Hi, we need a new teaching robot for our training centres: a small tracked vehicle that carries a five-axis servo arm with a two-finger gripper. Trainees drive it, program it to sort blocks, take it apart and bolt their own sensors and boards to it with M3 screws. We own the robots and our technicians mend them, so a dead joint drive or a broken bit of track has to be replaceable with hand tools. We'll need 500 a year, and I'd like parts and assembly to stay under €350 each.

The arm has to lift 100 g. Blocks are flat-sided and up to 40 mm wide, and it should reach them on the floor up to 150 mm ahead of the tracks. On a level floor it mustn't tip over in any arm position, with or without the 100 g. The practice course has gates 300 mm wide. It should do at least 0.3 m/s, turn on the spot on hard floor or carpet, and weigh no more than 3 kg so that one person can carry two. An hour's work on a charge is enough. It's all indoors, in rooms up to 35 °C.

Two fixed points. All centres stock standard-size hobby servos (ear holes on 49.5 x 10 mm, 25-tooth output) and 20 mm disc horns with four M3 threads on a 14 mm circle, so the arm must take those. And there has to be one red stop button, easy to hit from behind, that cuts every drive.

---

## What the brief comes down to

The hard case is the arm straight out ahead with 100 g in the grip. It sets the shoulder drive, the arm's foot and where the wheels stand. The second case is turning on the spot, which sets the track motors. At 500 a year, most pieces can't repay a press tool. The €350 aim therefore favours bent sheet and few different pieces, with tooling only where one piece repeats many times.

## Keeping it on its tracks

At full reach the masses, measured from the middle of the decks, are estimated as:

| | Mass, g | Ahead, mm |
|---|---|---|
| Chassis, battery, arm foot, waist servo | 1,984 | 2 |
| Ballast | 300 | −95 |
| Turret, arm, gripper | 601 | 255 |
| Payload | 100 | 456 |
| Together | 2,985 | 58.4 |

The robot tips about its front road wheels, so these stand at 78 mm. Four road wheels a side have an even 62.5 mm pitch, with a raised idler ahead. The front wheel can't go further forward alone: it is already only 2.2 mm from the idler.

The battery could sit amidships or at the tail. Amidships, its 155 g would move the centre of mass 155 x 95.6 / 2,985 = 5.0 mm forward and take as much off the margin. It goes at the tail, in a folded tray whose wall shields it from behind.

The ballast is two 150 g steel blocks beside the battery, 95 mm behind the middle, each hung on the screw of a rear standoff. Without it the level-floor margin would be 2.5 mm on the masses above. The 2.56 kg budget allows the chassis only 1,659 g, and there the centre of mass would lie at (1,659 x 2 + 601 x 255 + 100 x 456) / 2,360 = 85.7, which is 7.7 mm beyond the front wheels. With the ballast it lies at (1,659 x 2 + 601 x 255 + 100 x 456 − 300 x 95) / 2,660 = 65.3, which leaves 12.7 mm. More wheelbase would help on slopes, but needs more links and more turning torque. I leave slopes and sudden stops to the controller, which works out the centre of mass from the joint angles and a tilt sensor and draws the arm in.

## Chassis: two decks and two side plates

A closed box would protect the electronics but hide them from trainees and block mounting space. I use two open decks, 32 mm apart, on folded side plates. Both decks are one 200 x 160 mm piece; the upper is turned half round, so its folded lip faces the rear and takes the stop button. Spare M3 holes and slots serve the trainees' additions.

The two gearmotors lie end to end between the side plates, with 42 mm between their terminals. With 45 mm tracks outside, the robot is 268 mm wide.

## Tracks that can be mended link by link

A moulded rubber belt has fewer pieces, but one tear scraps it. Pinned links can be replaced singly, and 78,000 a year repay a mould. Each track has 78 links of 8.15 mm pitch on a 20-tooth sprocket. The rear axle slides 2.4 mm either way, which takes up more than one link, so any wear between whole links can be adjusted out.

## Arm joints on stocked servos

A bracket screwed only to the horn would put the whole tilting moment on the servo's output. At the waist that is 0.601 x 9.81 x 0.183 + 0.1 x 9.81 x 0.384 = 1.5 N m. A U bracket instead straddles the servo, with a flanged ball bearing in line with the horn. The supports are about 53 mm apart, so each carries 28 N. Waist, shoulder, elbow and wrist all use this joint.

| Axis | Needs, N m | Drive gives, N m |
|---|---|---|
| Track | 0.8 x 29.3 N x 187.5 / (4 x 223) x 0.026 m = 0.13, turning on the spot with the ballast | 0.25 rated |
| Waist | acceleration only, on the level | 0.35 rated |
| Shoulder | 0.601 x 9.81 x 0.163 + 0.1 x 9.81 x 0.364 = 1.32 | 1.36 rated, cut off at 1.8 |
| Elbow | 0.75, estimated | 0.77 rated |
| Wrist | 0.3, estimated | 0.35 rated |
| Roll | 0.055 x 9.81 x 0.032 = 0.02 | 0.35 rated |
| Grip | 0.14 to hold | 0.35 rated |

The common 1 N m servo would stall at the shoulder. Shoulder and elbow get stronger servos on the same ears; their cases are 1 mm deeper and still fit the common cradle. The board cuts the shoulder at 1.8 N m to protect the waist cradle's ears, where I estimate 135 MPa against a yield of 193.

## Jaws that stay parallel

A jaw fixed to its crank would turn 59° between shut and open and meet a flat block at a wedge. Each finger instead hangs on a crank and guide links that form a parallelogram. Two toothed cranks share one servo. The opening is 2 x (14 + 31 sin 64° − 16.7) = 50 mm. Holding torque gives 0.07 N m / 31 mm = 2.3 N a jaw, so 100 g needs a friction coefficient of about 0.22.

## Pieces, materials and processes

| Pieces | Material | Process and what it asks |
|---|---|---|
| Decks, side plates, pedestal, cradles, brackets, half mounts, tray | aluminium 5052-H32, 1.5 or 2 mm | laser and brake, the pedestal's deep channel over a mandrel; inside bend radius of one thickness |
| Gripper plate, cranks, fingers | 5052-H32, 3 mm | laser; running holes reamed; module 2 teeth, coarse enough to cut |
| Guide links, sprocket discs | 5052-H32, 2 mm | laser |
| Wheel discs, 10,000 a year | 5052-H32, 2 mm | progressive die; bearing seat reamed |
| Track links | acetal | moulded, side slides for the pin holes |
| Track pins | C10C steel | cold-headed |
| Ballast blocks | mild steel S235, zinc-plated | sawn from 25 x 20 mm bar and drilled |
| Axles | stainless 303 | turned from hexagon bar, which leaves a spanner foot |
| Couplings, servo spacers | 6061-T6 | turned and tapped |
| Pivot bushes | brass C360 | turned |
| Controller | FR4 | four-layer board |

5052 takes tight bends without cracking, and acetal keeps its pitch in damp air. Servos, horns, gearmotors, bearings, standoffs, the battery pack, connectors and screws are bought.

## Power, stop and cables

An 11.1 V, 2.5 Ah pack feeds one board under the lower deck through a 10 A fuse. The stop button switches off a transistor that feeds all eight drives, so the small button doesn't carry the motor current.

Servo leads run outside the arm in a spiral wrap, held by two clips on the upper arm. The wrap has 250 mm free across the elbow and wrist and 265 mm down to the deck; I estimate that the ranges need 190 and 210. A rubber grommet lines the hole that they use in each deck, and a tie below keeps a pull off the plugs.

## Assembly and repair

1. Build the wheels and sprockets; screw motors and axles to the side plates.
2. Bolt the plates to the lower deck; add the board, the battery tray and the ballast.
3. Fit sprockets, wheels and tracks; set the rear axles.
4. Build the arm on the upper deck, from the waist outward.
5. Set that deck on its four standoffs, plug in the leads and set the joint limits.

At shoulder, elbow and wrist a servo comes out after its U's screws, its horn screw and four ear screws; for the waist's, the shoulder servo comes out first. The roll servo needs the gripper off its two mount screws first; the grip servo leaves its horn on the crank and comes out after the horn screw and four ear screws. A link comes out after two pins. With the battery and charge plugs pulled and two screws out, the ballast blocks come off and the pack leaves to the rear in its tray.

## Check against the brief

| Target | Verdict |
|---|---|
| 100 g payload | Lifting open until the damper is chosen: the shoulder needs 1.32 N m, and the controller backs its 3.9 N m, 3.5 A servo off at 1.4 A, or 3.9 x 1.4 / 3.5 = 1.56 N m. That leaves 0.24 for the damper's drag, so the lift must be slow. Holding at full reach, for 30 s at a time, to be tested: shoulder and elbow have only about 3 % in hand over their ratings, on estimated masses, and both sums have to be redone with the lead extensions' weight |
| Blocks to 40 mm | Met: 50 mm opening; grip on slippery blocks to be tested, as the bare aluminium jaws may need rubber pads |
| Floor, 150 mm ahead | Met, with the jaws on a 40 mm block: elbow at 196, then √(253² − 230²) = 105, so 301 mm, or 158 ahead of the tracks |
| No tipping on the level | Met on estimated masses: 12.7 mm in hand at the 2.56 kg budget, 78 − 58.4 = 19.6 mm on the masses above; to be confirmed by weighing with the damper and the lead extensions in |
| 300 mm gates | Met: 268 mm |
| 0.3 m/s | Met: 2.5 rev/s x 20 x 8.15 = 0.41 m/s at the motor's rated 150 rpm |
| Turning on the spot | Met at a friction of 0.8; thick carpet to be tested |
| 3 kg | To be weighed with the damper in: 2.56 kg budgeted, 2.89 kg in the heavier tipping sum, which leaves 110 g for the damper and the lead extensions |
| One hour | Met: 27.8 Wh / 15 W = 1.85 h |
| 35 °C | To be tested: track slack and servo heat |
| Stocked servos and horns, M3 additions | Met for ears, output and horns, and for M3 by the decks' spare 3.2 mm holes and 3.4 mm slots; shoulder and elbow need stronger servos of that size, and every lead must reach the board, up to 780 mm. Missed for the leads: a stocked servo's usual 300 mm won't reach, so the loom must carry extensions with a socket at each servo. Where the sockets and the spare lead go, clear of the moving brackets, has to be worked out. Can the centres add the two stronger types to their stock? |
| Hand-tool repair | Met; a new servo's lead has to be threaded through the loom and crimped until the extensions are in |
| Red stop | Met for the drives: it cuts both motors and all six servos. Easy to hit isn't shown: the button faces the rear but is only 12 mm across, so it needs a broader head, tried out from behind |
| Driving, programming, own sensors | Open: the ESP32 has radio for the first two, but the software, a programming port and a socket for sensors have to be worked out; the model has neither port nor socket |
| €350 | Not costed; served by the shared deck and cradle, untooled sheet and one common servo at four axes. Quotes and a timed build have to settle it before tools are ordered |

Weak spots, with what the second needs:
- A slope of about 1.2 x 12.7 / 2.5 = 6° uses up the full-reach margin (without the ballast, 1.2° would, even on the heavier masses), so safety there rests on the controller. The arm must be drawn in before driving with a load.
- There are no brakes, so the arm sinks when the stop is pressed, perhaps on to a hand. The shoulder needs a rotary damper that its servo can still lift 100 g against; the damper's torque, weight and room beside the loom have to be worked out, and the elbow's own sinking tested.
- Full reach with 100 g is limited to 30 s to keep the servos cool.

I haven't drawn the damper, the lead extensions, the stop button's broader head, the programming port or the sensor socket yet: the model that follows lacks them all, and I won't release it without them. The costing holds up only the tool orders.

design.py (build123d, millimetres) builds the pieces and their assembly, and ends with product, the parts list, where each made piece names the folder of its shop programs. Its other words: bodies: what moves as one, the first standing still; joins: how the copies of a body hold; joints: a tree, each at 0 in the pose drawn; loops: pins that close a linkage; couples: gears, screws, belts and cables; cables: drawn only; order: each copy with the way it comes from, and how far; show: about six seconds of the product at work; yearly: how many are made in a year; spec: the ratings, loads, sizes and flows of such a product; drives: what moves each axis; tools: tool points with their payload. Part 1 of 2:

FILE: design.py
"""Tracked chassis with a five-axis servo arm and a geared two-finger gripper."""
from math import acos, asin, atan2, cos, degrees, dist, pi, radians, sin, tan

from build123d import *


# ---- sheet, holes and the hole cluster of a 25-tooth servo horn
T = 2                       # sheet; each bend has an inside radius of one thickness
BEND = 2 * T                # outside radius of a bend
M3_HOLE, M4_HOLE = 3.2, 4.3
M2, M3, M4 = (2, 0.4), (3, 0.5), (4, 0.7)                  # diameter, pitch
TAP_LEAD = 3                # pitches of drilled hole under a blind thread
LEAD_IN = 0.3               # chamfer on turned ends
HUB_HOLE, HORN_CIRCLE = 8, 14
BEARING_SEAT = 7.99         # reamed, 0.01 tight on the 8 mm ring of an MF84 or F693 bearing
WEB = 25                    # width of the arm's U and L brackets

# ---- decks
DECK_L, DECK_W, DECK_R = 200, 160, 8
DECK_Z, DECK_GAP = 112, 32  # top of the lower deck; room between the decks
LIP_W, LIP_L, LIP_R, LIP_ANGLE = 112, 26, 12, 78
LAMP_HOLE, LAMP_Y, LAMP_DOWN = 14, 30.5, 12
HEEL = Plane((DECK_L / 2, 0, -BEND)).rotated((0, LIP_ANGLE, 0))                 # through the axis of the lip's bend, parallel to the lip
POST_X, POST_Y = 90, 70
FLANGE_XS, FLANGE_Y = (-63, -33, 33, 63), 73
CABLE_HOLE, CABLE_Y = 14, 47
FOOT_Y = 36                 # slots for the pedestal's ends
FOOT_HOLES = [(-38, 4), (-45.5, 11)]                       # two rows of round holes locate it, on both sides
DECK_HOLES_4 = [(10, 73), (40, 68), (56, 68), (40, 52), (56, 52), (33, 48), (63, 48)]       # in all four quarters
DECK_HOLES_2 = [(80, 44), (15.5, 45), (-61, 7), (-38, 11.5), (-38, 19), (-30.5, 11), *FOOT_HOLES]     # on both sides
DECK_HOLES_1 = [(15, -26), (15, -20.5), (22.5, -19), (15, 23), (22, 26.5), (30, 27), (37, 26.5), (38.5, 12.5), (64, 22),
                (58.5, 26), (64, -21.5), (64, -28), (51, -20.5), (-66, 0), (-56, 0), (-45.5, 0), (-29.5, 0)]
DECK_HOLES_7 = [(73, 33.5), (48, 39.5)]
SLOT_W = 3.4
UPPER_Z = DECK_Z + DECK_GAP + T

# ---- side plates and running gear; pairs are (x, z)
SIDE_Y, SIDE_X, FLANGE_W = 81, 73, 13
LOBE_R = 10
KNEE_Z, NOSE_Z = 66, 85     # where the upright edges run out, rear and front
AXLE_Z = 29
REAR_X, IDLER = -109.5, (114, 64)
WHEEL_PITCH = 62.5          # even, and opened out until the front road wheels stand ahead of the centre of mass with the payload at full reach
WHEELS = [(REAR_X + k * WHEEL_PITCH, AXLE_Z) for k in range(4)] + [IDLER]
WHEEL_TURNS = (38, 12, 82, 12, 58)
TAKE_UP = 2.4               # the rear axle slides this far either way: 9 mm of track, over one link
SPROCKET, SPROCKET_TURN = (29.5, 79), -1
GRID_X, GRID_Z, GRID = -39.5, 89.5, 8
VENT_XS, VENT_Z, VENT_L, VENT_W, VENT_ANGLE = (-37.5, -29.5, -21.5, 67, 76, 85), 50, 15, 2.6, 78
TRACK_Y = 111.5
WHEEL_D, WHEEL_GAP, WHEEL_BOLT_R, WHEEL_WINDOW = 48, 17, 8.5, (12.5, 18)
SPROCKET_D, SPROCKET_GAP, SPROCKET_BOLT_R, SPROCKET_WINDOW = 55, 28, 10.5, (11.5, 19)
WINDOW_ANGLE, WINDOW_R = 68, 1
TEETH, SEAT_R, FLANK, TIP_R = 20, 2, 12, 1.5               # flanks this steep hold a slack track's knuckles down
SPOKE_HOLE_R = 18.5
HEX_AF, HEX_THREAD = 4.7, 8
MF84 = dict(bore=4, od=8, width=3, flange=9.2, lip=0.6)
F693 = dict(bore=3, od=8, width=4, flange=9.5, lip=0.9)
WHEEL_OUT = TRACK_Y - SIDE_Y - WHEEL_GAP / 2 - T          # from the side plate to the inner disc
SPROCKET_OUT = TRACK_Y - SIDE_Y - SPROCKET_GAP / 2 - T
AXLE_D, AXLE_COLLAR, AXLE_JOURNAL = 7, 5, 3.98
AXLE_AF, AXLE_FOOT, AXLE_WASHER = 10, 3, 1                 # a spanner holds the foot while its screw is tightened
AXLE_SHOULDER = WHEEL_OUT - MF84["lip"]
AXLE_BODY = 12              # full size only round its M4 thread
END_PLAY = 0.4              # of a wheel: more than two sheets and a spacer stray
AXLE_L = AXLE_SHOULDER + WHEEL_GAP + 2 * T + 2 * MF84["lip"] + END_PLAY
AXLE_M4, AXLE_M2 = 8, 7                                    # thread depths
COUPLING_OUT, COUPLING_HUB, COUPLING_HUB_L = 5, 14, 9
COUPLING_D, COUPLING_FLAT, COUPLING_BORE_L, COUPLING_M4, GRUB_Z = 12, 4.5, 16, 10, 5
COUPLING_L = SPROCKET_OUT + T + SPROCKET_GAP - COUPLING_OUT

# ---- track: x runs from pin to pin, z toward the wheels
PITCH, LINKS, TRACK_W = 8.15, 78, 45
KNUCKLE_R, GROUSER, GROUSER_W, GROUSER_TIP = 1.8, 3.2, 2.6, 1.8
FREE_BANDS = [(2.6, 7.4), (12.2, 17.8)]                    # knuckles that turn on the pin
FAST_BANDS = [(0, 2.3), (7.7, 11.9)]                       # knuckles that grip it
TOOTH_SLOT, TOOTH_ROOF = 2.8, 2
SPROCKET_Y = (SPROCKET_GAP + T) / 2
HORN_Y, HORN_H, HORN_ROOT = 6.6, 5.5, (3.6, 1.6)
PIN_D, PIN_FREE, PIN_FAST, PIN_HEAD, PIN_HEAD_H, PIN_EDGE = 1.5, 1.7, 1.48, 2.5, 0.7, 0.25
FREE_X = (PIN_FREE - PIN_D) / 2                            # the free hole is set in by its play, so a taut track keeps its pitch
PIN_L = 2 * FREE_BANDS[-1][1]
PITCH_R = PITCH / 2 / sin(pi / TEETH)

# ---- 37 mm gearmotor: 6 mm D shaft, M3 threads on a 31 circle
GEARBOX_D, GEARBOX_L, CAN_D, CAN_L, SHAFT_OFF = 37, 22, 33, 31, 7
SHAFT_D, SHAFT_FLAT, SHAFT_L, BOSS_D, BOSS_H, MOTOR_CIRCLE, TAG_X = 6, 2.5, 21, 12, 6, 31, 11
MOTOR_RATING = dict(rated=0.25, peak=0.74, speed=900)       # on 9 V, with the current limited to 2.6 A
MOTOR_HOLES = [(MOTOR_CIRCLE / 2 * cos(radians(a)), MOTOR_CIRCLE / 2 * sin(radians(a)) - SHAFT_OFF) for a in (30, 150, 270)]

# ---- standard servo: the output is the z axis, the ears' underside z = 0, the long end toward -x
SERVO_L, SERVO_W, SERVO_OFF = 40.4, 20, 10
SERVO_UP, SERVO_CROWN, SERVO_COLLAR = 10, 11, 11.6
SERVO_DOWN = {"Servo": 26.7, "Elbow servo": 27.7, "Shoulder servo": 27.7}
EARS_L, EAR_T, EAR_X, EAR_Y, EAR_HOLE = 54.5, 2.5, 24.75, 5, 4.4
CASE_SCREW_X, CASE_SCREW_Y = 18.3, 8.1
LEAD_Z, WIRE, WRAP_D = -22.5, 1.3, 6
SHOULDER_STALL, SHOULDER_STALL_A, SHOULDER_LIMIT_A = 3.9, 3.5, 1.6              # the board cuts the shoulder's rail at this current
GRIP_LIMIT_A = 0.6          # the jaws stop closing at this current
SERVO_RATINGS = {"Servo": dict(rated=0.35, peak=1, speed=350),                  # N m, degrees a second, on 6 V
                 "Elbow servo": dict(rated=0.77, peak=2.2, speed=400),
                 "Shoulder servo": dict(rated=1.36, peak=round(SHOULDER_STALL * SHOULDER_LIMIT_A / SHOULDER_STALL_A, 1), speed=320)}
SPLINE_D, SPLINE_TEETH, SPLINE_TOP = 5.9, 25, 15.4
HORN_D, HORN_T, HORN_HUB, HORN_FOOT, HORN_TOP = 20, 2.5, 9, 12, 18
SLEEVE_D, SLEEVE_L, SLEEVE_FLANGE, SLEEVE_LIP = 4.3, 2.4, 6.5, 0.4              # fills an ear's hole round its M3 screw

# ---- arm brackets
U_REACH, U_WIDE, U_HOLES, U_WEB_HOLE = 52, 56, (18.5, 35), 18
CLINCH_HOLE, CLINCH_L = 4.2, 3                             # a self-clinching standoff carries the bearing's inner ring
CRADLE_WALL, CRADLE_DEEP, CRADLE_FLOOR_L = 14.5, 25, 40    # a socket passes the floor's ends to the ear nuts
CRADLE_FLOOR = HORN_TOP + T - U_WIDE + F693["width"] - F693["lip"] + CLINCH_L - T
CRADLE_L, CRADLE_MID, CRADLE_TOP, CRADLE_TAB, RELIEF = 58, 42.6, 4.5, -26, 1.2
UPPER_CLUSTER, LOWER_CLUSTER, TAB_HOLES = -6.5, -19, (-11.5, -21)
L_REACH = 27.5
PEDESTAL_X, PEDESTAL_W, PEDESTAL_L, PEDESTAL_H, PEDESTAL_R = 43, 29, 90, 42, 6
PEDESTAL_CLUSTER_Y, PEDESTAL_CLUSTER_Z, PEDESTAL_HOLE_Y = 34, 31, 14.5
PEDESTAL_SCREWS = [(-x - PEDESTAL_X, y) for x, y in FOOT_HOLES]                 # the upper deck is turned half round
PEDESTAL_WASHER, SLOT_WASHER = 1, 0.8

# ---- gripper: x forward from the roll horn, z toward the gears
GRIP_T, MOUNT_T = 3, 1.5
MOUNT_W, MOUNT_L, MOUNT_H, MOUNT_X, MOUNT_Y = 19, 15, 10.5, 11, 5.5
CRANK_X, CRANK_Y, GUIDE_X, GUIDE_Y, CRANK_L = 30, 14, 49.5, 5, 31
CRANK_R, CRANK_W, GUIDE_R, GUIDE_W = 12.5, 10, 3.6, 3
MODULE, GEAR_TEETH, PRESSURE, BACKLASH = 2, 14, 25, 0.25   # coarse enough for the laser
FIRST_TOOTH = 80
FINGER_TIP, JAW = (45.5, -13), 16.7
BUSH_D, BUSH_HOLE, BUSH_COLLAR = 4.96, 5, 7                # the holes are reamed
FINGER_PLAY = 0.4           # along a pivot: the screw clamps only the bush, on the thickest sheet too
BUSH_L, BUSH_COLLAR_L = 2 * GRIP_T + FINGER_PLAY, GRIP_T
SPACER_D = 7
CRANK_Z = BUSH_L - (GRIP_T + FINGER_PLAY) / 2              # underside of the cranks
SPACER_L = HORN_TOP - EAR_T - CRANK_Z - GRIP_T / 2

# ---- pose, degrees
WAIST, SHOULDER, ELBOW, WRIST, GRIP = 16, 166, -132.5, -33.5, 30
GRIP_SHUT = degrees(asin((JAW - CRANK_Y) / CRANK_L))
GRIP_OPEN = 64

# ---- electrics under the lower deck
BOARD_L, BOARD_W, BOARD_T, BOARD_R, BOARD_DROP = 154, 56, 1.6, 3, 10
BOARD_X = (FLANGE_XS[0] + FLANGE_XS[1]) / 2
BOARD_HOLES = [(x, y - BOARD_X) for x in (-FLANGE_Y, FLANGE_Y) for y in FLANGE_XS[:2]]
BOARD_POST, PORT_Y = (1, 12), 21
RAILS = {13: ["grip"], 29: ["roll", "wrist"], 45: ["waist", "elbow"], 61: ["shoulder"]}       # each converter's x, and its servos
SERVO_PORTS = {joint: (x + dx, PORT_Y) for x, joints in RAILS.items() for joint, dx in zip(joints, (-3.5, 3.5))}
MOTOR_PORTS = [(-30, PORT_Y), (-14, PORT_Y)]
BATTERY_PORT, FUSE_AT, SWITCH_PORT, CHARGE_PORT = (59, -22), (44, -22), (2, -23), (-8, -23)
FUSE_PINS, FUSE_HOLDER, BLADES = (9.92, 3.4), (16, 6.7, 7.4), (10.9, 0.8, 6.5)     # mini blade fuse, ISO 8820-3 type F
PLUG_GRIP = 0.02            # a plug is this much wider than its shroud
PACK_L, PACK_W, PACK_H = 68, 56, 19                        # three 18650 cells side by side
PAD_W, PAD_T = 24, 1.4                                     # the pad is 2 thick, squeezed 30 %
TRAY_X, TRAY_DEEP, TRAY_RELIEF = -108, 21, 1               # the wall is outermost; at the tail, pack and tray weigh against the arm
STRAP_W, STRAP_T, PACK_PLAY = 15, 1.5, 0.5
TRAY_W, TRAY_H = PACK_L + 2 * STRAP_T + PACK_PLAY + 2 * MOUNT_T, PACK_W + PACK_PLAY + 2 * MOUNT_T
TRAY_EAR, TRAY_EAR_ROOT, TRAY_FINGER_L, TRAY_FINGER_W = 9, 22, 42, 14
BALLAST_L, BALLAST_W, BALLAST_H = 25, 38.5, 20             # 150 g of steel on each side of the tray
BALLAST_X, BALLAST_Y = -95, 57.75                          # the blocks' middles
JACK_D, JACK_FLATS, JACK_L, JACK_TAGS = 12, 11, 14, 4.5    # panel socket for a 5.5 x 2.1 barrel plug
JACK_X, JACK_Y, JACK_TAB = TRAY_DEEP + MOUNT_T, 51, 18
JACK_DOWN = TRAY_H - 2 * MOUNT_T - TRAY_RELIEF - JACK_TAB / 2
SWITCH_D, SWITCH_L, SWITCH_TAGS, SWITCH_BEZEL, SWITCH_TRAVEL = 13.8, 14, 5, 4, 2    # push button for a 14 mm hole
GROMMET_D, GROMMET_BORE, GROMMET_LIP = 18, 10, 2
LOOM_D = 8                  # six leads in their wrap
CLIP_W, CLIP_T, CLIP_REACH = 8, 1, 9                       # P-clip; the reach is from the loom to the screw
CABLE_TIE_BUNDLE = LOOM_D
CABLE_TIE_W, CABLE_TIE_T, CABLE_TIE_HEAD_L, CABLE_TIE_HEAD_W, CABLE_TIE_HEAD_H = 2.5, 1, 5, 4.7, 3.6

UP = (Align.CENTER, Align.CENTER, Align.MIN)
DOWN = (Align.CENTER, Align.CENTER, Align.MAX)


def polar(r, angle):
    return r * cos(radians(angle)), r * sin(radians(angle))


def both_sides(points):
    return [(x, s * y) for x, y in points for s in (1, -1)]


# ------------------------------------------------------------------ shared sketches
def cluster(angles=(0, 90, 180, 270), hub=HUB_HOLE):
    """Mates with a 25-tooth servo horn: M3 on a 14 circle, round a hole for a pivot bearing."""
    with BuildSketch() as holes:
        Circle(hub / 2)
        with Locations(*[polar(HORN_CIRCLE / 2, a) for a in angles]):
            Circle(M3_HOLE / 2)
    return holes.sketch


def angle_section(a, b, t=T):
    """A right-angled bend with its outer corner at the origin and legs a along x, b along y."""
    with BuildSketch() as section:
        Polygon((0, 0), (a, 0), (a, t), (t, t), (t, b), (0, b), align=None)
        fillet(section.vertices().sort_by_distance((t, t, 0))[0], t)
        fillet(section.vertices().sort_by_distance((0, 0, 0))[0], 2 * t)
    return section.sketch


def channel_section(wide, high, t=T):
    """A channel that stands on its web at y = 0."""
    with BuildSketch() as section:
        add(Pos(-wide / 2, 0) * angle_section(wide / 2, high, t))
        mirror(about=Plane.YZ)
    return section.sketch


def sector(inner, outer, start, end):
    with BuildSketch() as face:
        with BuildLine():
            a = ThreePointArc(*[polar(inner, t) for t in (start, (start + end) / 2, end)])
            b = ThreePointArc(*[polar(outer, t) for t in (start, (start + end) / 2, end)])
            Line(a @ 0, b @ 0)
            Line(a @ 1, b @ 1)
        make_face()
    return face.sketch


def spoke_holes(bolt_r, window):
    """Three screw holes with three curved windows between them."""
    with BuildSketch() as holes:
        with PolarLocations(0, 3, 60):
            add(sector(*window, -WINDOW_ANGLE / 2, WINDOW_ANGLE / 2))
        fillet(holes.vertices(), WINDOW_R)
        with PolarLocations(bolt_r, 3):
            Circle(M3_HOLE / 2)
    return holes.sketch


def tapped_hole(d, pitch, deep):
    """A blind thread down from z = 0, with the tap drill's hole under it."""
    with BuildPart() as hole:
        Cylinder(d / 2, deep, align=DOWN)
        Cylinder((d - pitch) / 2, deep + TAP_LEAD * pitch, align=DOWN)
    return hole.part


def spline(play=0.0):
    """The 25-tooth servo spline."""
    with BuildSketch() as star:
        Polygon(*[polar(SPLINE_D / 2 + play - 0.3 * (k % 2), 180 * k / SPLINE_TEETH) for k in range(2 * SPLINE_TEETH)], align=None)
    return star.sketch


# ------------------------------------------------------------------ chassis
def make_deck():
    """Top face at z = 0, lip at +x."""
    with BuildPart() as deck:
        with BuildSketch():
            RectangleRounded(DECK_L, DECK_W, DECK_R)
            quarters = DECK_HOLES_4 + [(POST_X, POST_Y)] + [(x, FLANGE_Y) for x in FLANGE_XS[2:]]
            with Locations(*both_sides(quarters + [(-x, y) for x, y in quarters] + DECK_HOLES_2), *DECK_HOLES_1):
                Circle(M3_HOLE / 2, mode=Mode.SUBTRACT)
            with Locations(*both_sides(DECK_HOLES_7)):
                Circle(3.5, mode=Mode.SUBTRACT)
            with GridLocations(0, 2 * CABLE_Y, 1, 2):
                Circle(CABLE_HOLE / 2, mode=Mode.SUBTRACT)
            with Locations((-78, 0)):
                Circle(6, mode=Mode.SUBTRACT)                                   # spare, for a power socket
            with Locations((-9.5, 0)):
                RectangleRounded(21, 42, 1, mode=Mode.SUBTRACT)                 # spare, for a standard servo
            with Locations((76.5, 0)):
                RectangleRounded(13, 28, 1, mode=Mode.SUBTRACT)                 # spare, for a rocker switch
                SlotOverall(36, 4, 90, mode=Mode.SUBTRACT)
            with GridLocations(182, 0, 2, 1):
                SlotOverall(90, SLOT_W, 90, mode=Mode.SUBTRACT)
            with Locations((46, 0)):
                SlotOverall(33, SLOT_W, 90, mode=Mode.SUBTRACT)
            with Locations(*both_sides([(0, 63), (-35, FOOT_Y)])):
                SlotOverall(23, SLOT_W, mode=Mode.SUBTRACT)
            for x, y in both_sides([(82, 62), (-82, 62)]):
                with Locations((x, y)):
                    SlotOverall(20, SLOT_W, -45 if x * y > 0 else 45, mode=Mode.SUBTRACT)
        extrude(amount=-T)
        with BuildSketch(Plane.YZ.offset(DECK_L / 2)):
            with Locations((0, -T / 2)):
                Rectangle(LIP_W, T)
        revolve(axis=Axis(HEEL.origin, (0, 1, 0)), revolution_arc=LIP_ANGLE)
        with BuildSketch(HEEL.offset(T)) as lip:
            Rectangle(LIP_L, LIP_W, align=(Align.MIN, Align.CENTER))
            fillet(lip.vertices().group_by(Axis.X)[-1], LIP_R)
            with Locations(*both_sides([(LAMP_DOWN, LAMP_Y)])):
                Circle(LAMP_HOLE / 2, mode=Mode.SUBTRACT)
        extrude(amount=T)
    return deck.part


def make_side_plate_right():
    """x forward, y up from the floor, outer face at z = 0."""
    top = DECK_Z - T
    rear, knee, idler = WHEELS[0], WHEELS[3], WHEELS[4]
    with BuildPart() as plate:
        with BuildSketch() as web:
            Polygon(rear, knee, idler, (SIDE_X - 3, NOSE_Z - LOBE_R), (LOBE_R - SIDE_X, KNEE_Z - 6), align=None)
            offset(amount=LOBE_R)
            with Locations((0, (top - BEND + AXLE_Z + LOBE_R) / 2)):
                Rectangle(2 * SIDE_X, top - BEND - AXLE_Z - LOBE_R)
            fillet([web.vertices().sort_by_distance(p)[0] for p in ((SIDE_X, NOSE_Z, 0), (-SIDE_X, KNEE_Z, 0))], 8)
            with Locations(*WHEELS[1:]):
                Circle(M4_HOLE / 2, mode=Mode.SUBTRACT)
            with Locations(rear):                                               # the slot that sets the track's tension
                SlotCenterToCenter(2 * TAKE_UP, M4_HOLE, mode=Mode.SUBTRACT)
            with Locations(SPROCKET):
                Circle(BOSS_D / 2 + 0.15, mode=Mode.SUBTRACT)
                with Locations(*MOTOR_HOLES):
                    Circle(M3_HOLE / 2, mode=Mode.SUBTRACT)
            with Locations((GRID_X + 1.5 * GRID, GRID_Z - GRID / 2)):
                with GridLocations(GRID, GRID, 4, 2):
                    Circle(M3_HOLE / 2, mode=Mode.SUBTRACT)
            with Locations((36, VENT_Z)):
                Circle(M3_HOLE / 2, mode=Mode.SUBTRACT)
            with Locations(*[(x, VENT_Z) for x in VENT_XS]):
                SlotOverall(VENT_L, VENT_W, VENT_ANGLE, mode=Mode.SUBTRACT)
        extrude(amount=-T)
        extrude(Plane((0, top, 0), x_dir=(0, -1, 0), z_dir=(1, 0, 0)) * angle_section(BEND + 1, FLANGE_W), SIDE_X, both=True)
        with Locations((0, top, 0)):
            Box(48, 2 * BEND + 2, 2 * BEND + 6, mode=Mode.SUBTRACT)            # window in the bend
        with BuildSketch(Plane.XZ.offset(-top)):
            with Locations(*[(x, FLANGE_Y - SIDE_Y) for x in FLANGE_XS]):
                Circle(M3_HOLE / 2)
        extrude(amount=T, mode=Mode.SUBTRACT)
    return plate.part


def make_side_plate_left():
    right = make_side_plate_right()
    with BuildPart() as plate:
        add(right)
        mirror(about=Plane.XY, mode=Mode.REPLACE)
    return plate.part


def make_wheel_disc():
    with BuildPart() as disc:
        with BuildSketch():
            Circle(WHEEL_D / 2)
            Circle(BEARING_SEAT / 2, mode=Mode.SUBTRACT)
            add(spoke_holes(WHEEL_BOLT_R, WHEEL_WINDOW), mode=Mode.SUBTRACT)
        extrude(amount=T)
    return disc.part


def sprocket_outline():
    with BuildSketch() as gap:
        Circle(SEAT_R)
        x, y = -SEAT_R * sin(radians(FLANK)), SEAT_R * cos(radians(FLANK))
        Polygon((x, -y), (x + 3, -y - 3 * tan(radians(FLANK))), (x + 3, y + 3 * tan(radians(FLANK))), (x, y), align=None)
    with BuildSketch() as outline:
        Circle(SPROCKET_D / 2)
        with PolarLocations(PITCH_R, TEETH, 180 / TEETH):
            add(gap.sketch, mode=Mode.SUBTRACT)
        fillet(outline.vertices().filter_by(lambda v: Vector(v).length > PITCH_R), TIP_R)
        add(spoke_holes(SPROCKET_BOLT_R, SPROCKET_WINDOW), mode=Mode.SUBTRACT)
        with Locations(polar(SPOKE_HOLE_R, 120)):
            Circle(M3_HOLE / 2, mode=Mode.SUBTRACT)
    return outline.sketch


def make_outer_sprocket():
    with BuildPart() as disc:
        extrude(sprocket_outline(), T)
        Hole(M4_HOLE / 2)
    return disc.part


def make_inner_sprocket():
    with BuildPart() as disc:
        extrude(sprocket_outline(), T)
        with BuildSketch():                                                     # D hole on the coupling
            Circle(COUPLING_D / 2 + 0.1)
            split(bisect_by=Plane.YZ.offset(COUPLING_FLAT + 0.1), keep=Keep.BOTTOM)
        extrude(amount=T, mode=Mode.SUBTRACT)
    return disc.part


def make_axle():
    """Stands on the side plate at z = 0; the collar touches the bearing's inner ring only."""
    with BuildPart() as axle:
        Cylinder(AXLE_D / 2, AXLE_BODY, align=UP)
        Cylinder(AXLE_COLLAR / 2, AXLE_SHOULDER, align=UP)
        Cylinder(AXLE_JOURNAL / 2, AXLE_L, align=UP)
        chamfer(axle.edges().filter_by(GeomType.CIRCLE).group_by(Axis.Z)[-1], LEAD_IN)
        with BuildSketch():
            RegularPolygon(AXLE_AF / 2, 6, major_radius=False)
        extrude(amount=AXLE_FOOT)
        add(tapped_hole(*M4, AXLE_M4), rotation=(180, 0, 0), mode=Mode.SUBTRACT)
        with Locations((0, 0, AXLE_L)):
            add(tapped_hole(*M2, AXLE_M2), mode=Mode.SUBTRACT)
    return axle.part


def make_coupling():
    """Takes the 6 mm D shaft; its own flat drives the inner sprocket disc."""
    with BuildPart() as coupling:
        Cylinder(COUPLING_HUB / 2, COUPLING_HUB_L, align=UP)
        Cylinder(COUPLING_D / 2, COUPLING_L, align=UP)
        Cylinder(SHAFT_D / 2, COUPLING_BORE_L, align=UP, mode=Mode.SUBTRACT)
        ends = coupling.edges().filter_by(GeomType.CIRCLE).group_by(Axis.Z)
        chamfer(ends[0] + ends[-1], LEAD_IN)
        with Locations((0, 0, COUPLING_L)):
            add(tapped_hole(*M4, COUPLING_M4), mode=Mode.SUBTRACT)
        with Locations((COUPLING_FLAT, 0, COUPLING_HUB_L)):
            Box(COUPLING_D, COUPLING_D, COUPLING_L, align=(Align.MIN, Align.CENTER, Align.MIN), mode=Mode.SUBTRACT)
        with Locations(Location((0, 0, GRUB_Z), (0, 90, 0))):
            Cylinder(1.5, COUPLING_HUB, align=UP, mode=Mode.SUBTRACT)           # M3 set screw
    return coupling.part


def make_track_link():
    """Pins along y at x = 0 and x = PITCH; the ground is toward -z."""
    mid, clear, edge = PITCH / 2, KNUCKLE_R + 0.3, PIN_L / 2
    with BuildPart() as link:
        with BuildSketch(Plane.YZ.offset(mid)):                                 # grouser
            Polygon((0, -GROUSER), (edge - 1, -GROUSER), (edge + 1, -KNUCKLE_R), (0, -KNUCKLE_R), align=None)
        extrude(amount=GROUSER_W / 2, both=True)
        with BuildSketch(Plane.XZ):                                             # its flanks lean in to a ridge
            with Locations((mid, 0)):
                Polygon((-GROUSER_TIP / 2, -GROUSER), (GROUSER_TIP / 2, -GROUSER), (GROUSER_W / 2, -KNUCKLE_R), (-GROUSER_W / 2, -KNUCKLE_R), align=None)
        extrude(amount=-TRACK_W / 2, mode=Mode.INTERSECT)
        with BuildSketch(Plane.XZ):                                             # shoe plate
            with Locations((mid, 0)):
                Rectangle(GROUSER_W, KNUCKLE_R, align=(Align.CENTER, Align.MAX))
        extrude(amount=-edge)
        for bands, x in ((FREE_BANDS, 0), (FAST_BANDS, PITCH)):                 # knuckles on their arms, cored out except where the wheels run
            for y0, y1 in bands:
                with BuildSketch(Plane.XZ.offset(-y0)):
                    with Locations((x, 0)):
                        Circle(KNUCKLE_R)
                    with Locations(((x + mid) / 2, -KNUCKLE_R)):
                        Rectangle(mid, KNUCKLE_R * (2 if y0 < WHEEL_GAP / 2 < y1 else 1), align=(Align.CENTER, Align.MIN))
                extrude(amount=y0 - y1)
        with BuildSketch(Plane.YZ.offset(mid)):                                 # end tab
            Polygon((edge, -KNUCKLE_R), (edge + 1, -KNUCKLE_R), (TRACK_W / 2, -1), (TRACK_W / 2, 0), (edge, 0), align=None)
        extrude(amount=mid - clear, both=True)
        with BuildSketch(Plane.XZ.offset(-SPROCKET_Y)):                         # window for a sprocket tooth
            with Locations((0, -TOOTH_ROOF)):
                Rectangle(PITCH, TOOTH_ROOF, align=(Align.MIN, Align.MIN))
            Circle(KNUCKLE_R, mode=Mode.SUBTRACT)
        extrude(amount=TOOTH_SLOT / 2, both=True, mode=Mode.SUBTRACT)
        with Locations((mid, HORN_Y, 0)):                                       # guide horn on its foot, between the wheel discs
            Box(*HORN_ROOT, KNUCKLE_R, align=DOWN)
        with BuildSketch(Plane.XY):
            with Locations((mid, HORN_Y)):
                Rectangle(*HORN_ROOT)
        with BuildSketch(Plane.XY.offset(HORN_H)):
            with Locations((mid, HORN_Y)):
                Rectangle(1.4, 1)
        loft()
        mirror(about=Plane.XZ)
        for x, d in ((FREE_X, PIN_FREE), (PITCH, PIN_FAST)):
            with Locations(Location((x, 0, 0), (90, 0, 0))):
                Cylinder(d / 2, TRACK_W, mode=Mode.SUBTRACT)
    return link.part


def make_track_pin():
    with BuildPart() as pin:
        Cylinder(PIN_D / 2, PIN_L, align=DOWN)
        Cylinder(PIN_HEAD / 2, PIN_HEAD_H, align=UP)
        ends = pin.edges().filter_by(GeomType.CIRCLE).group_by(Axis.Z)
        chamfer(ends[0] + ends[-1], PIN_EDGE)
    return pin.part


# ------------------------------------------------------------------ arm
def make_pedestal():
    """A channel along y that stands on z = 0."""
    with BuildPart() as pedestal:
        extrude(Plane.XZ * channel_section(PEDESTAL_W, PEDESTAL_H), PEDESTAL_L / 2, both=True)
        fillet(pedestal.edges().filter_by(Axis.X).group_by(Axis.Z)[-1], PEDESTAL_R)
        with BuildSketch(Plane.YZ):
            with Locations((0, PEDESTAL_CLUSTER_Z)):
                with GridLocations(PEDESTAL_CLUSTER_Y, 0, 3, 1):
                    add(cluster())
                with Locations((-PEDESTAL_HOLE_Y, HORN_CIRCLE / 2), (PEDESTAL_HOLE_Y, HORN_CIRCLE / 2)):
                    Circle(M3_HOLE / 2)
        extrude(amount=PEDESTAL_W, both=True, mode=Mode.SUBTRACT)
        with BuildSketch():
            with GridLocations(0, 2 * FOOT_Y, 1, 2):
                Circle(HUB_HOLE / 2)
            with Locations(*both_sides(PEDESTAL_SCREWS)):
                Circle(M3_HOLE / 2)
        extrude(amount=T, mode=Mode.SUBTRACT)
    return pedestal.part


def make_cradle():
    """Holds a standard servo either way round: ears on z = 0, wall toward -y, floor below."""
    ear_w, ear_x = (CRADLE_L - CRADLE_MID) / 2, (CRADLE_L + CRADLE_MID) / 4
    wall = Plane.XZ.offset(CRADLE_WALL - T)
    with BuildPart() as cradle:
        with BuildSketch(wall) as face:
            with Locations((0, CRADLE_TAB)):
                Rectangle(CRADLE_L, -CRADLE_TAB - BEND - 1, align=(Align.CENTER, Align.MIN))
                Rectangle(CRADLE_MID - 2 * RELIEF, CRADLE_TOP - CRADLE_TAB, align=(Align.CENTER, Align.MIN))
            fillet(face.vertices().group_by(Axis.Y)[-1], 3)
            fillet(face.vertices().group_by(Axis.Y)[0], 1)
        extrude(amount=T)
        floor = Plane((0, -CRADLE_WALL, CRADLE_FLOOR), x_dir=(0, 1, 0), z_dir=(1, 0, 0))
        extrude(floor * angle_section(CRADLE_DEEP, CRADLE_TAB - CRADLE_FLOOR), CRADLE_FLOOR_L / 2, both=True)
        for x in (-ear_x, ear_x):
            ear = Plane((x, -CRADLE_WALL, 0), x_dir=(0, 1, 0), z_dir=(-1, 0, 0))
            extrude(ear * angle_section(CRADLE_DEEP, BEND + 1), ear_w / 2, both=True)
        fillet(cradle.edges().filter_by(Axis.Z).group_by(Axis.Y)[-1], 2.5)
        with BuildSketch(wall):
            with Locations((-SERVO_OFF, UPPER_CLUSTER), (SERVO_OFF, UPPER_CLUSTER)):
                add(cluster())
            with Locations((0, LOWER_CLUSTER)):
                add(cluster((0, 90, 180)))
            with Locations(*[(x, z) for x in (-EAR_X, EAR_X) for z in TAB_HOLES]):
                Circle(M3_HOLE / 2)
        extrude(amount=T, mode=Mode.SUBTRACT)
        with BuildSketch():
            with GridLocations(2 * EAR_X, 2 * EAR_Y, 2, 2):
                Circle(M3_HOLE / 2)
        extrude(amount=-T, mode=Mode.SUBTRACT)
        with BuildSketch(Plane.XY.offset(CRADLE_FLOOR)):
            with GridLocations(2 * SERVO_OFF, 0, 2, 1):
                Circle(CLINCH_HOLE / 2)                                         # in line with the servo's output
            with GridLocations(16.5, 2 * EAR_Y, 3, 2):
                Circle(M3_HOLE / 2)
        extrude(amount=T, mode=Mode.SUBTRACT)
    return cradle.part


def make_u_bracket():
    """The joint's axis is z; the web stands at +x."""
    web = Plane((U_REACH, 0, 0), x_dir=(0, 0, 1), z_dir=(0, -1, 0))
    with BuildPart() as bracket:
        extrude(web * channel_section(U_WIDE, U_REACH + WEB / 2), WEB / 2, both=True)
        with BuildSketch():
            Circle(WEB / 2)
            Rectangle(U_REACH, WEB, align=(Align.MIN, Align.CENTER))
            add(cluster(hub=BEARING_SEAT), mode=Mode.SUBTRACT)
            with Locations(*[(x, 0) for x in U_HOLES]):
                Circle(M3_HOLE / 2, mode=Mode.SUBTRACT)
        extrude(amount=U_WIDE, both=True, mode=Mode.INTERSECT)
        with BuildSketch(Plane.YZ.offset(U_REACH)):
            add(cluster())
            with GridLocations(0, 2 * U_WEB_HOLE, 1, 2):
                Circle(M3_HOLE / 2)
        extrude(amount=-T, mode=Mode.SUBTRACT)
    return bracket.part


def make_l_bracket():
    """Outer corner on the z axis, long leg along x, short leg along y."""
    short = CRADLE_WALL + T
    with BuildPart() as bracket:
        extrude(angle_section(L_REACH, short), WEB / 2, both=True)
        for face, reach in ((Plane.XZ.offset(-T), L_REACH), (Plane.YZ, short)):
            with BuildSketch(face):
                with Locations((reach, 0)):
                    Circle(WEB / 2)
            extrude(amount=T)
            with BuildSketch(face):
                with Locations((reach, 0)):
                    add(cluster())
            extrude(amount=T, mode=Mode.SUBTRACT)
    return bracket.part


# ------------------------------------------------------------------ gripper
def make_half_mount():
    """Its foot lies on the horn at x = 0, its leg on the gripper plate at z = 0."""
    with BuildPart() as mount:
        extrude(Plane.XZ * angle_section(MOUNT_L, MOUNT_H, MOUNT_T), MOUNT_W / 2, both=True)
        fillet(mount.edges().filter_by(Axis.X).group_by(Axis.Z)[-1], 6)
        fillet(mount.edges().filter_by(Axis.Z).group_by(Axis.X)[-1], 2)
        Box(4 * MOUNT_T, 6.5, 4 * MOUNT_T, mode=Mode.SUBTRACT)                  # clears the horn's centre screw
        with BuildSketch(Plane.YZ):
            with Locations((0, (HORN_CIRCLE - GRIP_T) / 2)):
                Circle(M3_HOLE / 2)
        extrude(amount=MOUNT_T, mode=Mode.SUBTRACT)
        with Locations(*[(x, y, MOUNT_T) for x, y in both_sides([(MOUNT_X, MOUNT_Y)])]):
            Hole(M3_HOLE / 2)
    return mount.part


SPACERS = [(CRANK_X + x, y - CRANK_Y - SERVO_OFF) for y in (-EAR_X, EAR_X) for x in (-EAR_Y, EAR_Y)]


def make_gripper_plate():
    """Lies about z = 0, with the servo's arm toward -y."""
    arm, end = 8.2, SPACERS[0][1] - 4.5
    with BuildPart() as plate:
        with BuildSketch() as outline:
            Polygon((5, -9.5), (12, -9.5), (CRANK_X - arm, -18), (CRANK_X - arm, end), (CRANK_X + arm, end), (CRANK_X + arm, -18),
                    (GUIDE_X + 5.5, -8), (GUIDE_X + 5.5, 8), (CRANK_X + 4, 19), (CRANK_X - 4, 19), (12, 9.5), (5, 9.5), align=None)
            fillet(outline.vertices(), 2)
            with Locations((CRANK_X, -CRANK_Y)):
                Circle(6.75, mode=Mode.SUBTRACT)                                # servo output
            with Locations((CRANK_X, -34)):
                RectangleRounded(8, 20, 1, mode=Mode.SUBTRACT)
            with Locations((CRANK_X, 7.4)):
                SlotOverall(15, 6.2, mode=Mode.SUBTRACT)
            with Locations((42.5, 0)):
                Circle(4, mode=Mode.SUBTRACT)
            with Locations((18.5, 0)):
                Circle(2, mode=Mode.SUBTRACT)
            with Locations(*both_sides([(GUIDE_X, GUIDE_Y)])):
                Circle(BUSH_HOLE / 2, mode=Mode.SUBTRACT)
            with Locations((CRANK_X, CRANK_Y), *SPACERS, *both_sides([(MOUNT_X, MOUNT_Y)])):
                Circle(M3_HOLE / 2, mode=Mode.SUBTRACT)
        extrude(amount=GRIP_T / 2, both=True)
    return plate.part


def crank_outline(first, count):
    """A disc with an arm along x and count involute teeth, the first at that angle."""
    pitch_r = MODULE * GEAR_TEETH / 2
    base_r, root_r, tip_r = pitch_r * cos(radians(PRESSURE)), pitch_r - 1.25 * MODULE, pitch_r + 0.9 * MODULE
    involute = lambda r: degrees(tan(acos(base_r / r)) - acos(base_r / r))
    half = lambda r: degrees((pi * MODULE / 2 - BACKLASH) / 2 / pitch_r) + involute(pitch_r) - involute(r)
    with BuildSketch() as tooth:
        with BuildLine():
            flanks = [ThreePointArc(*[polar(r, s * half(r)) for r in (base_r, pitch_r + 0.3, tip_r)]) for s in (1, -1)]
            Line(flanks[0] @ 1, flanks[1] @ 1)
            Polyline(flanks[0] @ 0, polar(root_r - 1, half(base_r) + 4), polar(root_r - 1, -half(base_r) - 4), flanks[1] @ 0)
        make_face()
    step = 360 / GEAR_TEETH
    with BuildSketch() as outline:
        Circle(CRANK_R)
        add(sector(root_r, CRANK_R + 1, first - 0.8 * step, first + (count - 0.2) * step), mode=Mode.SUBTRACT)
        with PolarLocations(0, count, first, count * step):
            add(tooth.sketch)
        SlotCenterPoint((CRANK_L / 2, 0), (CRANK_L, 0), CRANK_W)
        with Locations((CRANK_L, 0), (HORN_CIRCLE / 2, 0), (-HORN_CIRCLE / 2, 0)):
            Circle(M3_HOLE / 2, mode=Mode.SUBTRACT)
    return outline.sketch


def make_driven_crank():
    with BuildPart() as crank:
        extrude(crank_outline(FIRST_TOOTH, 5), GRIP_T)
        Hole(3.25)                                                              # clears the horn's centre screw
    return crank.part


def make_idle_crank():
    with BuildPart() as crank:
        extrude(crank_outline(FIRST_TOOTH - 180 / GEAR_TEETH, 6), GRIP_T)
        Hole(BUSH_HOLE / 2)
    return crank.part


KNUCKLE = (GUIDE_X - CRANK_X, GUIDE_Y - CRANK_Y)          # the finger's guide pivot, from its crank pivot


def make_finger_plate():
    """The crank pivot is the origin; the jaw faces -y."""
    with BuildPart() as finger:
        with BuildSketch() as outline:
            Polygon((-5, -3), (17, -13.8), (22, -13.8), (25, -11), (37, -11), (42, -JAW), (50.5, -JAW), (50.5, -10.5), (46, -5.5),
                    (22, -4.5), (1, 5.5), (-5, 3.5), align=None)
            fillet(outline.vertices().filter_by(lambda v: v.X < 2), 4)
            fillet(outline.vertices().filter_by(lambda v: v.X > 15), 1.5)
            with Locations((0, 0), KNUCKLE):
                Circle(BUSH_HOLE / 2, mode=Mode.SUBTRACT)
            with Locations(FINGER_TIP):
                Circle(M3_HOLE / 2, mode=Mode.SUBTRACT)
        extrude(amount=GRIP_T / 2, both=True)
    return finger.part


def make_guide_link():
    with BuildPart() as link:
        with BuildSketch():
            Rectangle(CRANK_L, GUIDE_W, align=(Align.MIN, Align.CENTER))
            with Locations((0, 0), (CRANK_L, 0)):
                Circle(GUIDE_R)
                Circle(M3_HOLE / 2, mode=Mode.SUBTRACT)
        extrude(amount=T)
    return link.part


def make_plain_bush():
    with BuildPart() as bush:
        Cylinder(BUSH_D / 2, BUSH_L, align=UP)
        chamfer(bush.edges().filter_by(GeomType.CIRCLE), LEAD_IN)
        Hole(M3_HOLE / 2)
    return bush.part


def make_stepped_bush():
    with BuildPart() as bush:
        Cylinder(BUSH_COLLAR / 2, BUSH_COLLAR_L, align=UP)
        Cylinder(BUSH_D / 2, BUSH_L, align=UP)
        ends = bush.edges().filter_by(GeomType.CIRCLE).group_by(Axis.Z)
        chamfer(ends[0] + ends[-1], LEAD_IN)
        Hole(M3_HOLE / 2)
    return bush.part


def make_servo_spacer():
    """Its spigot locates the servo by an ear's hole, and so sets the gears' centres."""
    with BuildPart() as spacer:
        Cylinder(SPACER_D / 2, SPACER_L, align=UP)
        Cylinder(SLEEVE_D / 2, SPACER_L + SLEEVE_L, align=UP)
        ends = spacer.edges().filter_by(GeomType.CIRCLE).group_by(Axis.Z)
        chamfer(ends[0] + ends[-1], LEAD_IN)
        Hole(1.5)                                                               # M3 right through
    return spacer.part


# ------------------------------------------------------------------ electrics
def make_controller_board():
    with BuildPart() as board:
        with BuildSketch():
            RectangleRounded(BOARD_L, BOARD_W, BOARD_R)
            with Locations(*BOARD_HOLES, BOARD_POST):
                Circle(M3_HOLE / 2, mode=Mode.SUBTRACT)
            with Locations(BATTERY_PORT), GridLocations(5, 0, 2, 1):            # the XT30's pins
                Circle(1.8 / 2, mode=Mode.SUBTRACT)
            with Locations(FUSE_AT), GridLocations(*FUSE_PINS, 2, 2):
                Circle(1.78 / 2, mode=Mode.SUBTRACT)
        extrude(amount=BOARD_T)
    return board.part


def make_battery_tray():
    """A pan that hangs under the deck, z = 0. Its wall, x = 0, is the tail's bumper; roof, floor and ends close round the pack, at +x."""
    inset, post, root = 2 * MOUNT_T + TRAY_RELIEF, -POST_X - TRAY_X, -DECK_L / 2 - TRAY_X
    half, middle = TRAY_W / 2 - inset, (0, 0, -TRAY_H / 2)
    with BuildPart() as tray:
        extrude(Plane(middle, x_dir=(0, 0, 1), z_dir=(0, 1, 0)) * channel_section(TRAY_H, TRAY_DEEP, MOUNT_T), half, both=True)
        extrude(Plane(middle, x_dir=(0, -1, 0), z_dir=(0, 0, 1)) * channel_section(TRAY_W, TRAY_DEEP, MOUNT_T), TRAY_H / 2 - inset, both=True)
        with Locations(middle), GridLocations(0, PACK_L + 2 * inset, 1, 2):     # the strap passes through both upright bends
            Box(2 * inset, 2 * inset, STRAP_W + 1, mode=Mode.SUBTRACT)
        with BuildSketch() as roof:                                             # ears under the rear standoffs' screws; fingers brace a knock on the deck
            tip, notch = POST_Y + TRAY_EAR / 2, half - TRAY_FINGER_W
            Polygon((root, 0), (TRAY_DEEP, 0), (TRAY_DEEP, notch), (TRAY_FINGER_L, notch), (TRAY_FINGER_L, half), (root + TRAY_EAR_ROOT, half),
                    (post + TRAY_EAR / 2, tip), (post - TRAY_EAR / 2, tip), (root, half), align=None)
            fillet(roof.vertices().filter_by(lambda v: v.X > root + 1 and v.Y > 1), 3)
            with Locations((post, POST_Y)):
                Circle(M3_HOLE / 2, mode=Mode.SUBTRACT)
            mirror(about=Plane.XZ)
        extrude(amount=-MOUNT_T)
        heel = Plane((JACK_X + MOUNT_T, MOUNT_T - TRAY_W / 2, -JACK_DOWN), x_dir=(-1, 0, 0), z_dir=(0, 0, 1))       # tab for the charge jack, ahead of the wall
        extrude(heel * angle_section(2 * MOUNT_T + 1, JACK_Y - TRAY_W / 2 + MOUNT_T, MOUNT_T), JACK_TAB / 2, both=True)
        with BuildSketch(Plane.YZ.offset(JACK_X)):
            with Locations((-JACK_Y, -JACK_DOWN)):
                Circle(JACK_TAB / 2)
        extrude(amount=MOUNT_T)
        with BuildSketch(Plane.YZ.offset(JACK_X)):
            with Locations((-JACK_Y, -JACK_DOWN)):
                Circle(JACK_D / 2 + 0.1)
                Rectangle(JACK_TAB, JACK_FLATS + 0.2, mode=Mode.INTERSECT)
        extrude(amount=MOUNT_T, mode=Mode.SUBTRACT)
        corners = tray.edges().filter_by(lambda e: abs(e.center().X - TRAY_DEEP) < 0.01 and abs(e.length - MOUNT_T) < 0.01)
        fillet(corners.filter_by(lambda e: e.center().Z < -MOUNT_T and not (e.center().Y < -half and e.center().Z < -TRAY_H / 2)), 2)
    return tray.part


def make_ballast_block():
    """A rear standoff's screw runs along its z axis; turned over, it fits the other side."""
    with BuildPart() as block:
        with Locations((BALLAST_X + POST_X, BALLAST_Y - POST_Y, 0)):
            Box(BALLAST_L, BALLAST_W, BALLAST_H)
        chamfer(block.edges(), 0.5)
        Hole(M3_HOLE / 2)
    return block.part


# ------------------------------------------------------------------ bought units
CASE_SCREWS = [(x - SERVO_OFF, y) for x, y in both_sides([(-CASE_SCREW_X, CASE_SCREW_Y), (CASE_SCREW_X, CASE_SCREW_Y)])]
EAR_HOLES = [(x - SERVO_OFF, y) for x, y in both_sides([(-EAR_X, EAR_Y), (EAR_X, EAR_Y)])]

def make_servo_case(kind):
    near, far, down = SERVO_L / 2 - SERVO_OFF, -SERVO_L / 2 - SERVO_OFF, SERVO_DOWN[kind]
    with BuildPart() as case:
        with BuildSketch(Plane.XZ):
            Polygon((far, -down), (near, -down), (near, SERVO_UP), (far + 4, SERVO_UP), (far, SERVO_UP - 3), align=None)
        extrude(amount=SERVO_W / 2, both=True)
        fillet(case.edges().filter_by(Axis.Z), 1)
        for z in (-3, 6 - down):                                                # seams of lid and floor
            with BuildSketch(Plane.XY.offset(z)):
                with Locations((-SERVO_OFF, 0)):
                    Rectangle(SERVO_L + 1, SERVO_W + 1)
                    RectangleRounded(SERVO_L - 0.5, SERVO_W - 0.5, 0.8, mode=Mode.SUBTRACT)
            extrude(amount=0.3, mode=Mode.SUBTRACT)
        with BuildSketch():                                                     # ears
            with Locations((-SERVO_OFF, 0)):
                RectangleRounded(EARS_L, SERVO_W - 1, 1.5)
            with Locations(*EAR_HOLES):
                Circle(EAR_HOLE / 2, mode=Mode.SUBTRACT)
        extrude(amount=EAR_T)
        with BuildSketch(Plane.XZ):                                             # their ribs
            with Locations((-SERVO_OFF, EAR_T)):
                Polygon((-EARS_L / 2, 0), (EARS_L / 2, 0), (SERVO_L / 2, 2), (-SERVO_L / 2, 2), align=None)
        extrude(amount=0.7, both=True)
        with BuildSketch(Plane.XY.offset(SERVO_UP)):                            # gear cover
            Circle(SERVO_W / 2 - 1)
            Rectangle(24, SERVO_W - 2, align=(Align.MAX, Align.CENTER))
            with Locations((-20, 0)):
                Circle(6)                                                       # blister over the first gear
        extrude(amount=SERVO_CROWN - SERVO_UP)
        with Locations((-18, 0, SERVO_CROWN)):
            Box(10.5, 15.5, 0.4, mode=Mode.SUBTRACT)                            # seat of the label
        with Locations((0, 0, SERVO_COLLAR)):
            Cylinder(6.3, SERVO_COLLAR - SERVO_CROWN, align=DOWN)
            Hole(SPLINE_D / 2 + 0.05, 6)
        with Locations((near, 0, LEAD_Z)):
            Box(4, 6.5, 3.6)                                                    # grommet
        with Locations((-SERVO_OFF, 0, -down)):
            Cylinder(1, 0.6, mode=Mode.SUBTRACT)                                # the floor's gate mark
        with Locations(*[(x, y, -down) for x, y in CASE_SCREWS]):
            Cylinder(2.4, 1.6, align=UP, mode=Mode.SUBTRACT)                    # open at the corners
            Cylinder(1, 4, align=UP, mode=Mode.SUBTRACT)
    return case.part


def make_servo_output():
    with BuildPart() as output:
        with Locations((0, 0, SERVO_COLLAR - 5.9)):
            Cylinder(SPLINE_D / 2, HORN_FOOT - 0.2 - SERVO_COLLAR + 5.9, align=UP)
        extrude(Plane.XY.offset(SPLINE_TOP) * spline(), HORN_FOOT - 0.2 - SPLINE_TOP)
        with Locations((0, 0, SPLINE_TOP)):
            Hole(1.5, 6)
    return output.part


def make_servo_case_screw():
    with BuildPart() as screw:
        Cylinder(1.8, 1.4, align=UP)
        fillet(screw.edges().sort_by(Axis.Z)[-1], 0.6)
        Cylinder(1, 2.4, align=DOWN)
        with Locations((0, 0, 1.4)):
            Box(2, 0.5, 1.6, mode=Mode.SUBTRACT)
            Box(0.5, 2, 1.6, mode=Mode.SUBTRACT)
    return screw.part


def make_servo_horn():
    """Its face is z = 0."""
    with BuildPart() as horn:
        Cylinder(HORN_D / 2, HORN_T, align=DOWN)
        Cylinder(HORN_HUB / 2, HORN_TOP - HORN_FOOT, align=DOWN)
        extrude(Plane.XY.offset(SPLINE_TOP - HORN_TOP) * spline(0.02), -HORN_TOP, mode=Mode.SUBTRACT)
        Hole(M3_HOLE / 2)
        with PolarLocations(HORN_CIRCLE / 2, 4):
            Hole(1.5)
    return horn.part


def make_gearmotor():
    """Its face is z = 0 and its shaft the z axis; the gearbox's middle lies toward -y."""
    with BuildPart() as motor:
        with Locations((0, -SHAFT_OFF, 0)):
            Cylinder(GEARBOX_D / 2, GEARBOX_L, align=DOWN)
            Cylinder(CAN_D / 2, GEARBOX_L + CAN_L, align=DOWN)
            fillet(motor.edges().sort_by(Axis.Z)[0], 2)
            with PolarLocations(MOTOR_CIRCLE / 2, 6, 30):
                Hole(1.5, 5)
            with Locations((0, 0, -GEARBOX_L - CAN_L)):
                Cylinder(5, 2.5, align=DOWN)                                    # rear bearing
                with GridLocations(2 * TAG_X, 0, 2, 1):
                    Box(0.5, 3, 5, align=DOWN)                                  # terminals
                with GridLocations(0, 20, 1, 2):
                    Hole(1.5, 1)
        Cylinder(BOSS_D / 2, BOSS_H, align=UP)
        Cylinder(SHAFT_D / 2 + 0.03, 2 * BOSS_H, mode=Mode.SUBTRACT)
    return motor.part


def make_gearmotor_shaft():
    with BuildPart() as shaft:
        with Locations((0, 0, SHAFT_L)):
            Cylinder(SHAFT_D / 2 - 0.015, SHAFT_L + BOSS_H - 0.1, align=DOWN)
        chamfer(shaft.edges().sort_by(Axis.Z)[-1], 0.5)
        with Locations((SHAFT_FLAT, 0, SHAFT_L)):
            Box(SHAFT_D, SHAFT_D, 12, align=(Align.MIN, Align.CENTER, Align.MAX), mode=Mode.SUBTRACT)
    return shaft.part


def make_outer_ring(bore, od, width, flange, lip):
    """A flanged ball bearing's outer ring with its shields; the flange stands on z = 0."""
    with BuildPart() as ring:
        Cylinder(flange / 2, lip, align=UP)
        with Locations((0, 0, lip)):
            Cylinder(od / 2, width, align=DOWN)
        for z in (lip, lip - width):
            with Locations((0, 0, z)):
                Cylinder(od / 2 - 0.7, 0.6, mode=Mode.SUBTRACT)
        Hole(bore / 2 + 0.65)
    return ring.part


def make_inner_ring(bore, od, width, flange, lip):
    with BuildPart() as ring:
        with Locations((0, 0, lip)):
            Cylinder(bore / 2 + 0.6, width, align=DOWN)
        Hole(bore / 2)
    return ring.part


def make_standoff(length):
    with BuildPart() as standoff:
        with BuildSketch():
            RegularPolygon(HEX_AF / 2, 6, major_radius=False)
        extrude(amount=length)
        with Locations((0, 0, 0), (0, 0, length - HEX_THREAD)):
            Cylinder(1.5, HEX_THREAD, align=UP, mode=Mode.SUBTRACT)
    return standoff.part


def make_screw(d, length, head, high, crown):
    with BuildPart() as screw:
        Cylinder(head / 2, high, align=UP)
        fillet(screw.edges().sort_by(Axis.Z)[-1], crown)
        Cylinder(d / 2, length, align=DOWN)
        with BuildSketch(Plane.XY.offset(high)):
            RegularPolygon(0.38 * d, 6, major_radius=False)
        extrude(amount=-0.55 * high, mode=Mode.SUBTRACT)
    return screw.part


def make_cap_screw(d, length):
    return make_screw(d, length, {2: 3.8, 3: 5.5, 4: 7}[d], d, 0.1 * d)


def make_button_screw(length):
    return make_screw(3, length, 5.7, 1.65, 1.3)


def make_pan_screw(length):
    return make_screw(3, length, 5.6, 2.4, 1.2)


def make_set_screw():
    with BuildPart() as screw:
        Cylinder(1.5, 4, align=DOWN)
        chamfer(screw.edges().sort_by(Axis.Z)[0], 0.35)
    return screw.part


def make_nut(high=2.4, collar=0):
    with BuildPart() as nut:
        with BuildSketch():
            RegularPolygon(2.75, 6, major_radius=False)
        extrude(amount=high)
        Cylinder(2.6, high + collar, align=UP)
        Hole(1.5)
    return nut.part


def make_ear_sleeve():
    """Its flange stands on z = 0."""
    with BuildPart() as sleeve:
        Cylinder(SLEEVE_FLANGE / 2, SLEEVE_LIP, align=UP)
        Cylinder(SLEEVE_D / 2, SLEEVE_L, align=DOWN)
        chamfer(sleeve.edges().sort_by(Axis.Z)[0], LEAD_IN)
        Hole(1.55)
    return sleeve.part


def make_washer(bore, od, thick):
    with BuildPart() as washer:
        Cylinder(od / 2, thick, align=UP)
        Hole(bore / 2)
    return washer.part


def make_battery_pack():
    with BuildPart() as pack:
        Box(PACK_L, PACK_W, PACK_H, align=UP)
        fillet(pack.edges().filter_by(Axis.X), 9)
    return pack.part


def make_foam_pad():
    with BuildPart() as pad:
        Box(PAD_W, PACK_W - 18, PAD_T, align=UP)
    return pad.part


def make_pack_strap():
    """Closed round pack, pad and the tray's wall, whose outside is z = 0; its overlap is left out"""
    with BuildPart() as strap:
        with BuildSketch(Plane.XZ):
            bundle = Rectangle(PACK_L, MOUNT_T + PAD_T + PACK_H, align=(Align.CENTER, Align.MIN))
            offset(amount=STRAP_T)
            add(bundle, mode=Mode.SUBTRACT)
        extrude(amount=STRAP_W / 2, both=True)
    return strap.part


def make_socket(long, wide, high):
    """A shrouded board socket with a key slot; Molex KK, JST XH and PH and XT30 share this outline"""
    with BuildPart() as socket:
        Box(long, wide, high, align=UP)
        with Locations((0, 0, 1.5)):
            Box(long - 1.2, wide - 1.2, high, align=UP, mode=Mode.SUBTRACT)
            with Locations((0, wide / 2, 0)):
                Box(1.2, 2, high, align=UP, mode=Mode.SUBTRACT)
    return socket.part


def make_plug(long, wide, high):
    with BuildPart() as plug:
        with Locations((0, 0, 1.5)):
            Box(long - 1.2, wide - 1.2 + PLUG_GRIP, high + 4, align=UP)
            with Locations((0, wide / 2 - 0.6, 0)):
                Box(1, 1.2, high + 4, align=UP)                                 # key
    return plug.part


SOCKETS = {"Servo": (7.8, 5.8, 10.5), "Motor": (7.4, 5.8, 7), "Battery": (10.2, 5.2, 9), "Switch": (5.9, 4.5, 6), "Charge": (9.9, 5.8, 7)}


def make_fuse_holder():
    with BuildPart() as holder:
        Box(*FUSE_HOLDER, align=UP)
        with Locations((0, 0, FUSE_HOLDER[2])):
            Box(*BLADES, align=DOWN, mode=Mode.SUBTRACT)
    return holder.part


def make_blade_fuse():
    """Its body stands on z = 0; the two blades are drawn as one"""
    with BuildPart() as fuse:
        Box(BLADES[0], 3.8, 8.8, align=UP)
        Box(BLADES[0], BLADES[1] + PLUG_GRIP, BLADES[2], align=DOWN)
    return fuse.part


def make_grommet():
    """The sheet's top face is z = 0."""
    with BuildPart() as grommet:
        with Locations((0, 0, 0), (0, 0, -T - GROMMET_LIP)):
            Cylinder(GROMMET_D / 2, GROMMET_LIP, align=UP)
        fillet(grommet.edges().filter_by(GeomType.CIRCLE), 0.8)
        Cylinder(CABLE_HOLE / 2, T, align=DOWN)
        Hole(GROMMET_BORE / 2)
    return grommet.part


def make_cable_tie_tie():
    """Closed round a bundle along y."""
    r = CABLE_TIE_BUNDLE / 2
    with BuildPart() as tie:
        with Locations((-r - CABLE_TIE_T / 2, 0, -r - CABLE_TIE_HEAD_H / 2)):
            Box(CABLE_TIE_HEAD_L, CABLE_TIE_HEAD_W, CABLE_TIE_HEAD_H)
            fillet(tie.edges().filter_by(Axis.Z), CABLE_TIE_HEAD_L / 5)
            fillet(tie.faces().sort_by(Axis.Z)[0].edges(), CABLE_TIE_T / 3)
            Box(CABLE_TIE_T * 2, CABLE_TIE_W + 0.6, CABLE_TIE_HEAD_H, mode=Mode.SUBTRACT)  # the slot for the tail
            Box(CABLE_TIE_T, CABLE_TIE_W, CABLE_TIE_HEAD_H)  # the tail, cut flush
        with BuildSketch(Plane.XZ):  # the strap leaves the head sideways and comes back down into it
            Circle(r + CABLE_TIE_T)
            with Locations((-(r + CABLE_TIE_T) / 2, -(r + CABLE_TIE_T) / 2)):
                Rectangle(r + CABLE_TIE_T, r + CABLE_TIE_T)
            Circle(r, mode=Mode.SUBTRACT)
            with Locations((-r / 2, -r / 2)):
                Rectangle(r, r, mode=Mode.SUBTRACT)
        extrude(amount=CABLE_TIE_W / 2, both=True)
    return tie.part


def make_loom_clip():
    """A P-clip that lies on z = 0, its screw on the z axis and the loom along x."""
    r = LOOM_D / 2
    with BuildPart() as clip:
        with BuildSketch(Plane.YZ):
            with Locations((CLIP_REACH, r + CLIP_T)):
                Circle(r + CLIP_T)
            Rectangle(CLIP_REACH, 2 * CLIP_T, align=(Align.MIN, Align.MIN))
            with Locations((CLIP_REACH, r + CLIP_T)):
                Circle(r, mode=Mode.SUBTRACT)
        extrude(amount=CLIP_W / 2, both=True)
        Cylinder(CLIP_W / 2, 2 * CLIP_T, align=UP)
        Hole(M3_HOLE / 2)
    return clip.part


def make_switch_body():
    """Its bezel stands on z = 0."""
    with BuildPart() as body:
        Cylinder(9, SWITCH_BEZEL, align=UP)
        chamfer(body.edges().sort_by(Axis.Z)[-1], 1)
        Cylinder(SWITCH_D / 2, SWITCH_L, align=DOWN)
        with Locations((0, 0, -SWITCH_L)), GridLocations(0, 5, 1, 2):
            Box(2.8, 0.5, SWITCH_TAGS, align=DOWN)
        with Locations((0, 0, -SWITCH_TRAVEL)):
            Cylinder(6.05, SWITCH_BEZEL + SWITCH_TRAVEL, align=UP, mode=Mode.SUBTRACT)
    return body.part


def make_switch_button():
    with BuildPart() as button:
        Cylinder(6, SWITCH_BEZEL + 2 * SWITCH_TRAVEL, align=UP)
        fillet(button.edges().sort_by(Axis.Z)[-1], 1)
    return button.part


def make_charge_jack():
    """Its flange stands on z = 0."""
    with BuildPart() as jack:
        Cylinder(JACK_D / 2, JACK_L, align=DOWN)
        Box(JACK_D, JACK_FLATS, 2 * JACK_L, mode=Mode.INTERSECT)
        Cylinder(6.9, 2, align=UP)
        chamfer(jack.edges().group_by(Axis.Z)[-1], 0.5)
        with Locations((0, 0, -8)):
            Cylinder(3.15, 10, align=UP, mode=Mode.SUBTRACT)
            Cylinder(1, 9, align=UP)                                            # centre pin, plus
        with Locations((0, 0, -JACK_L), (0, -4, -JACK_L)):
            Box(2.2, 0.4, JACK_TAGS, align=DOWN)
    return jack.part
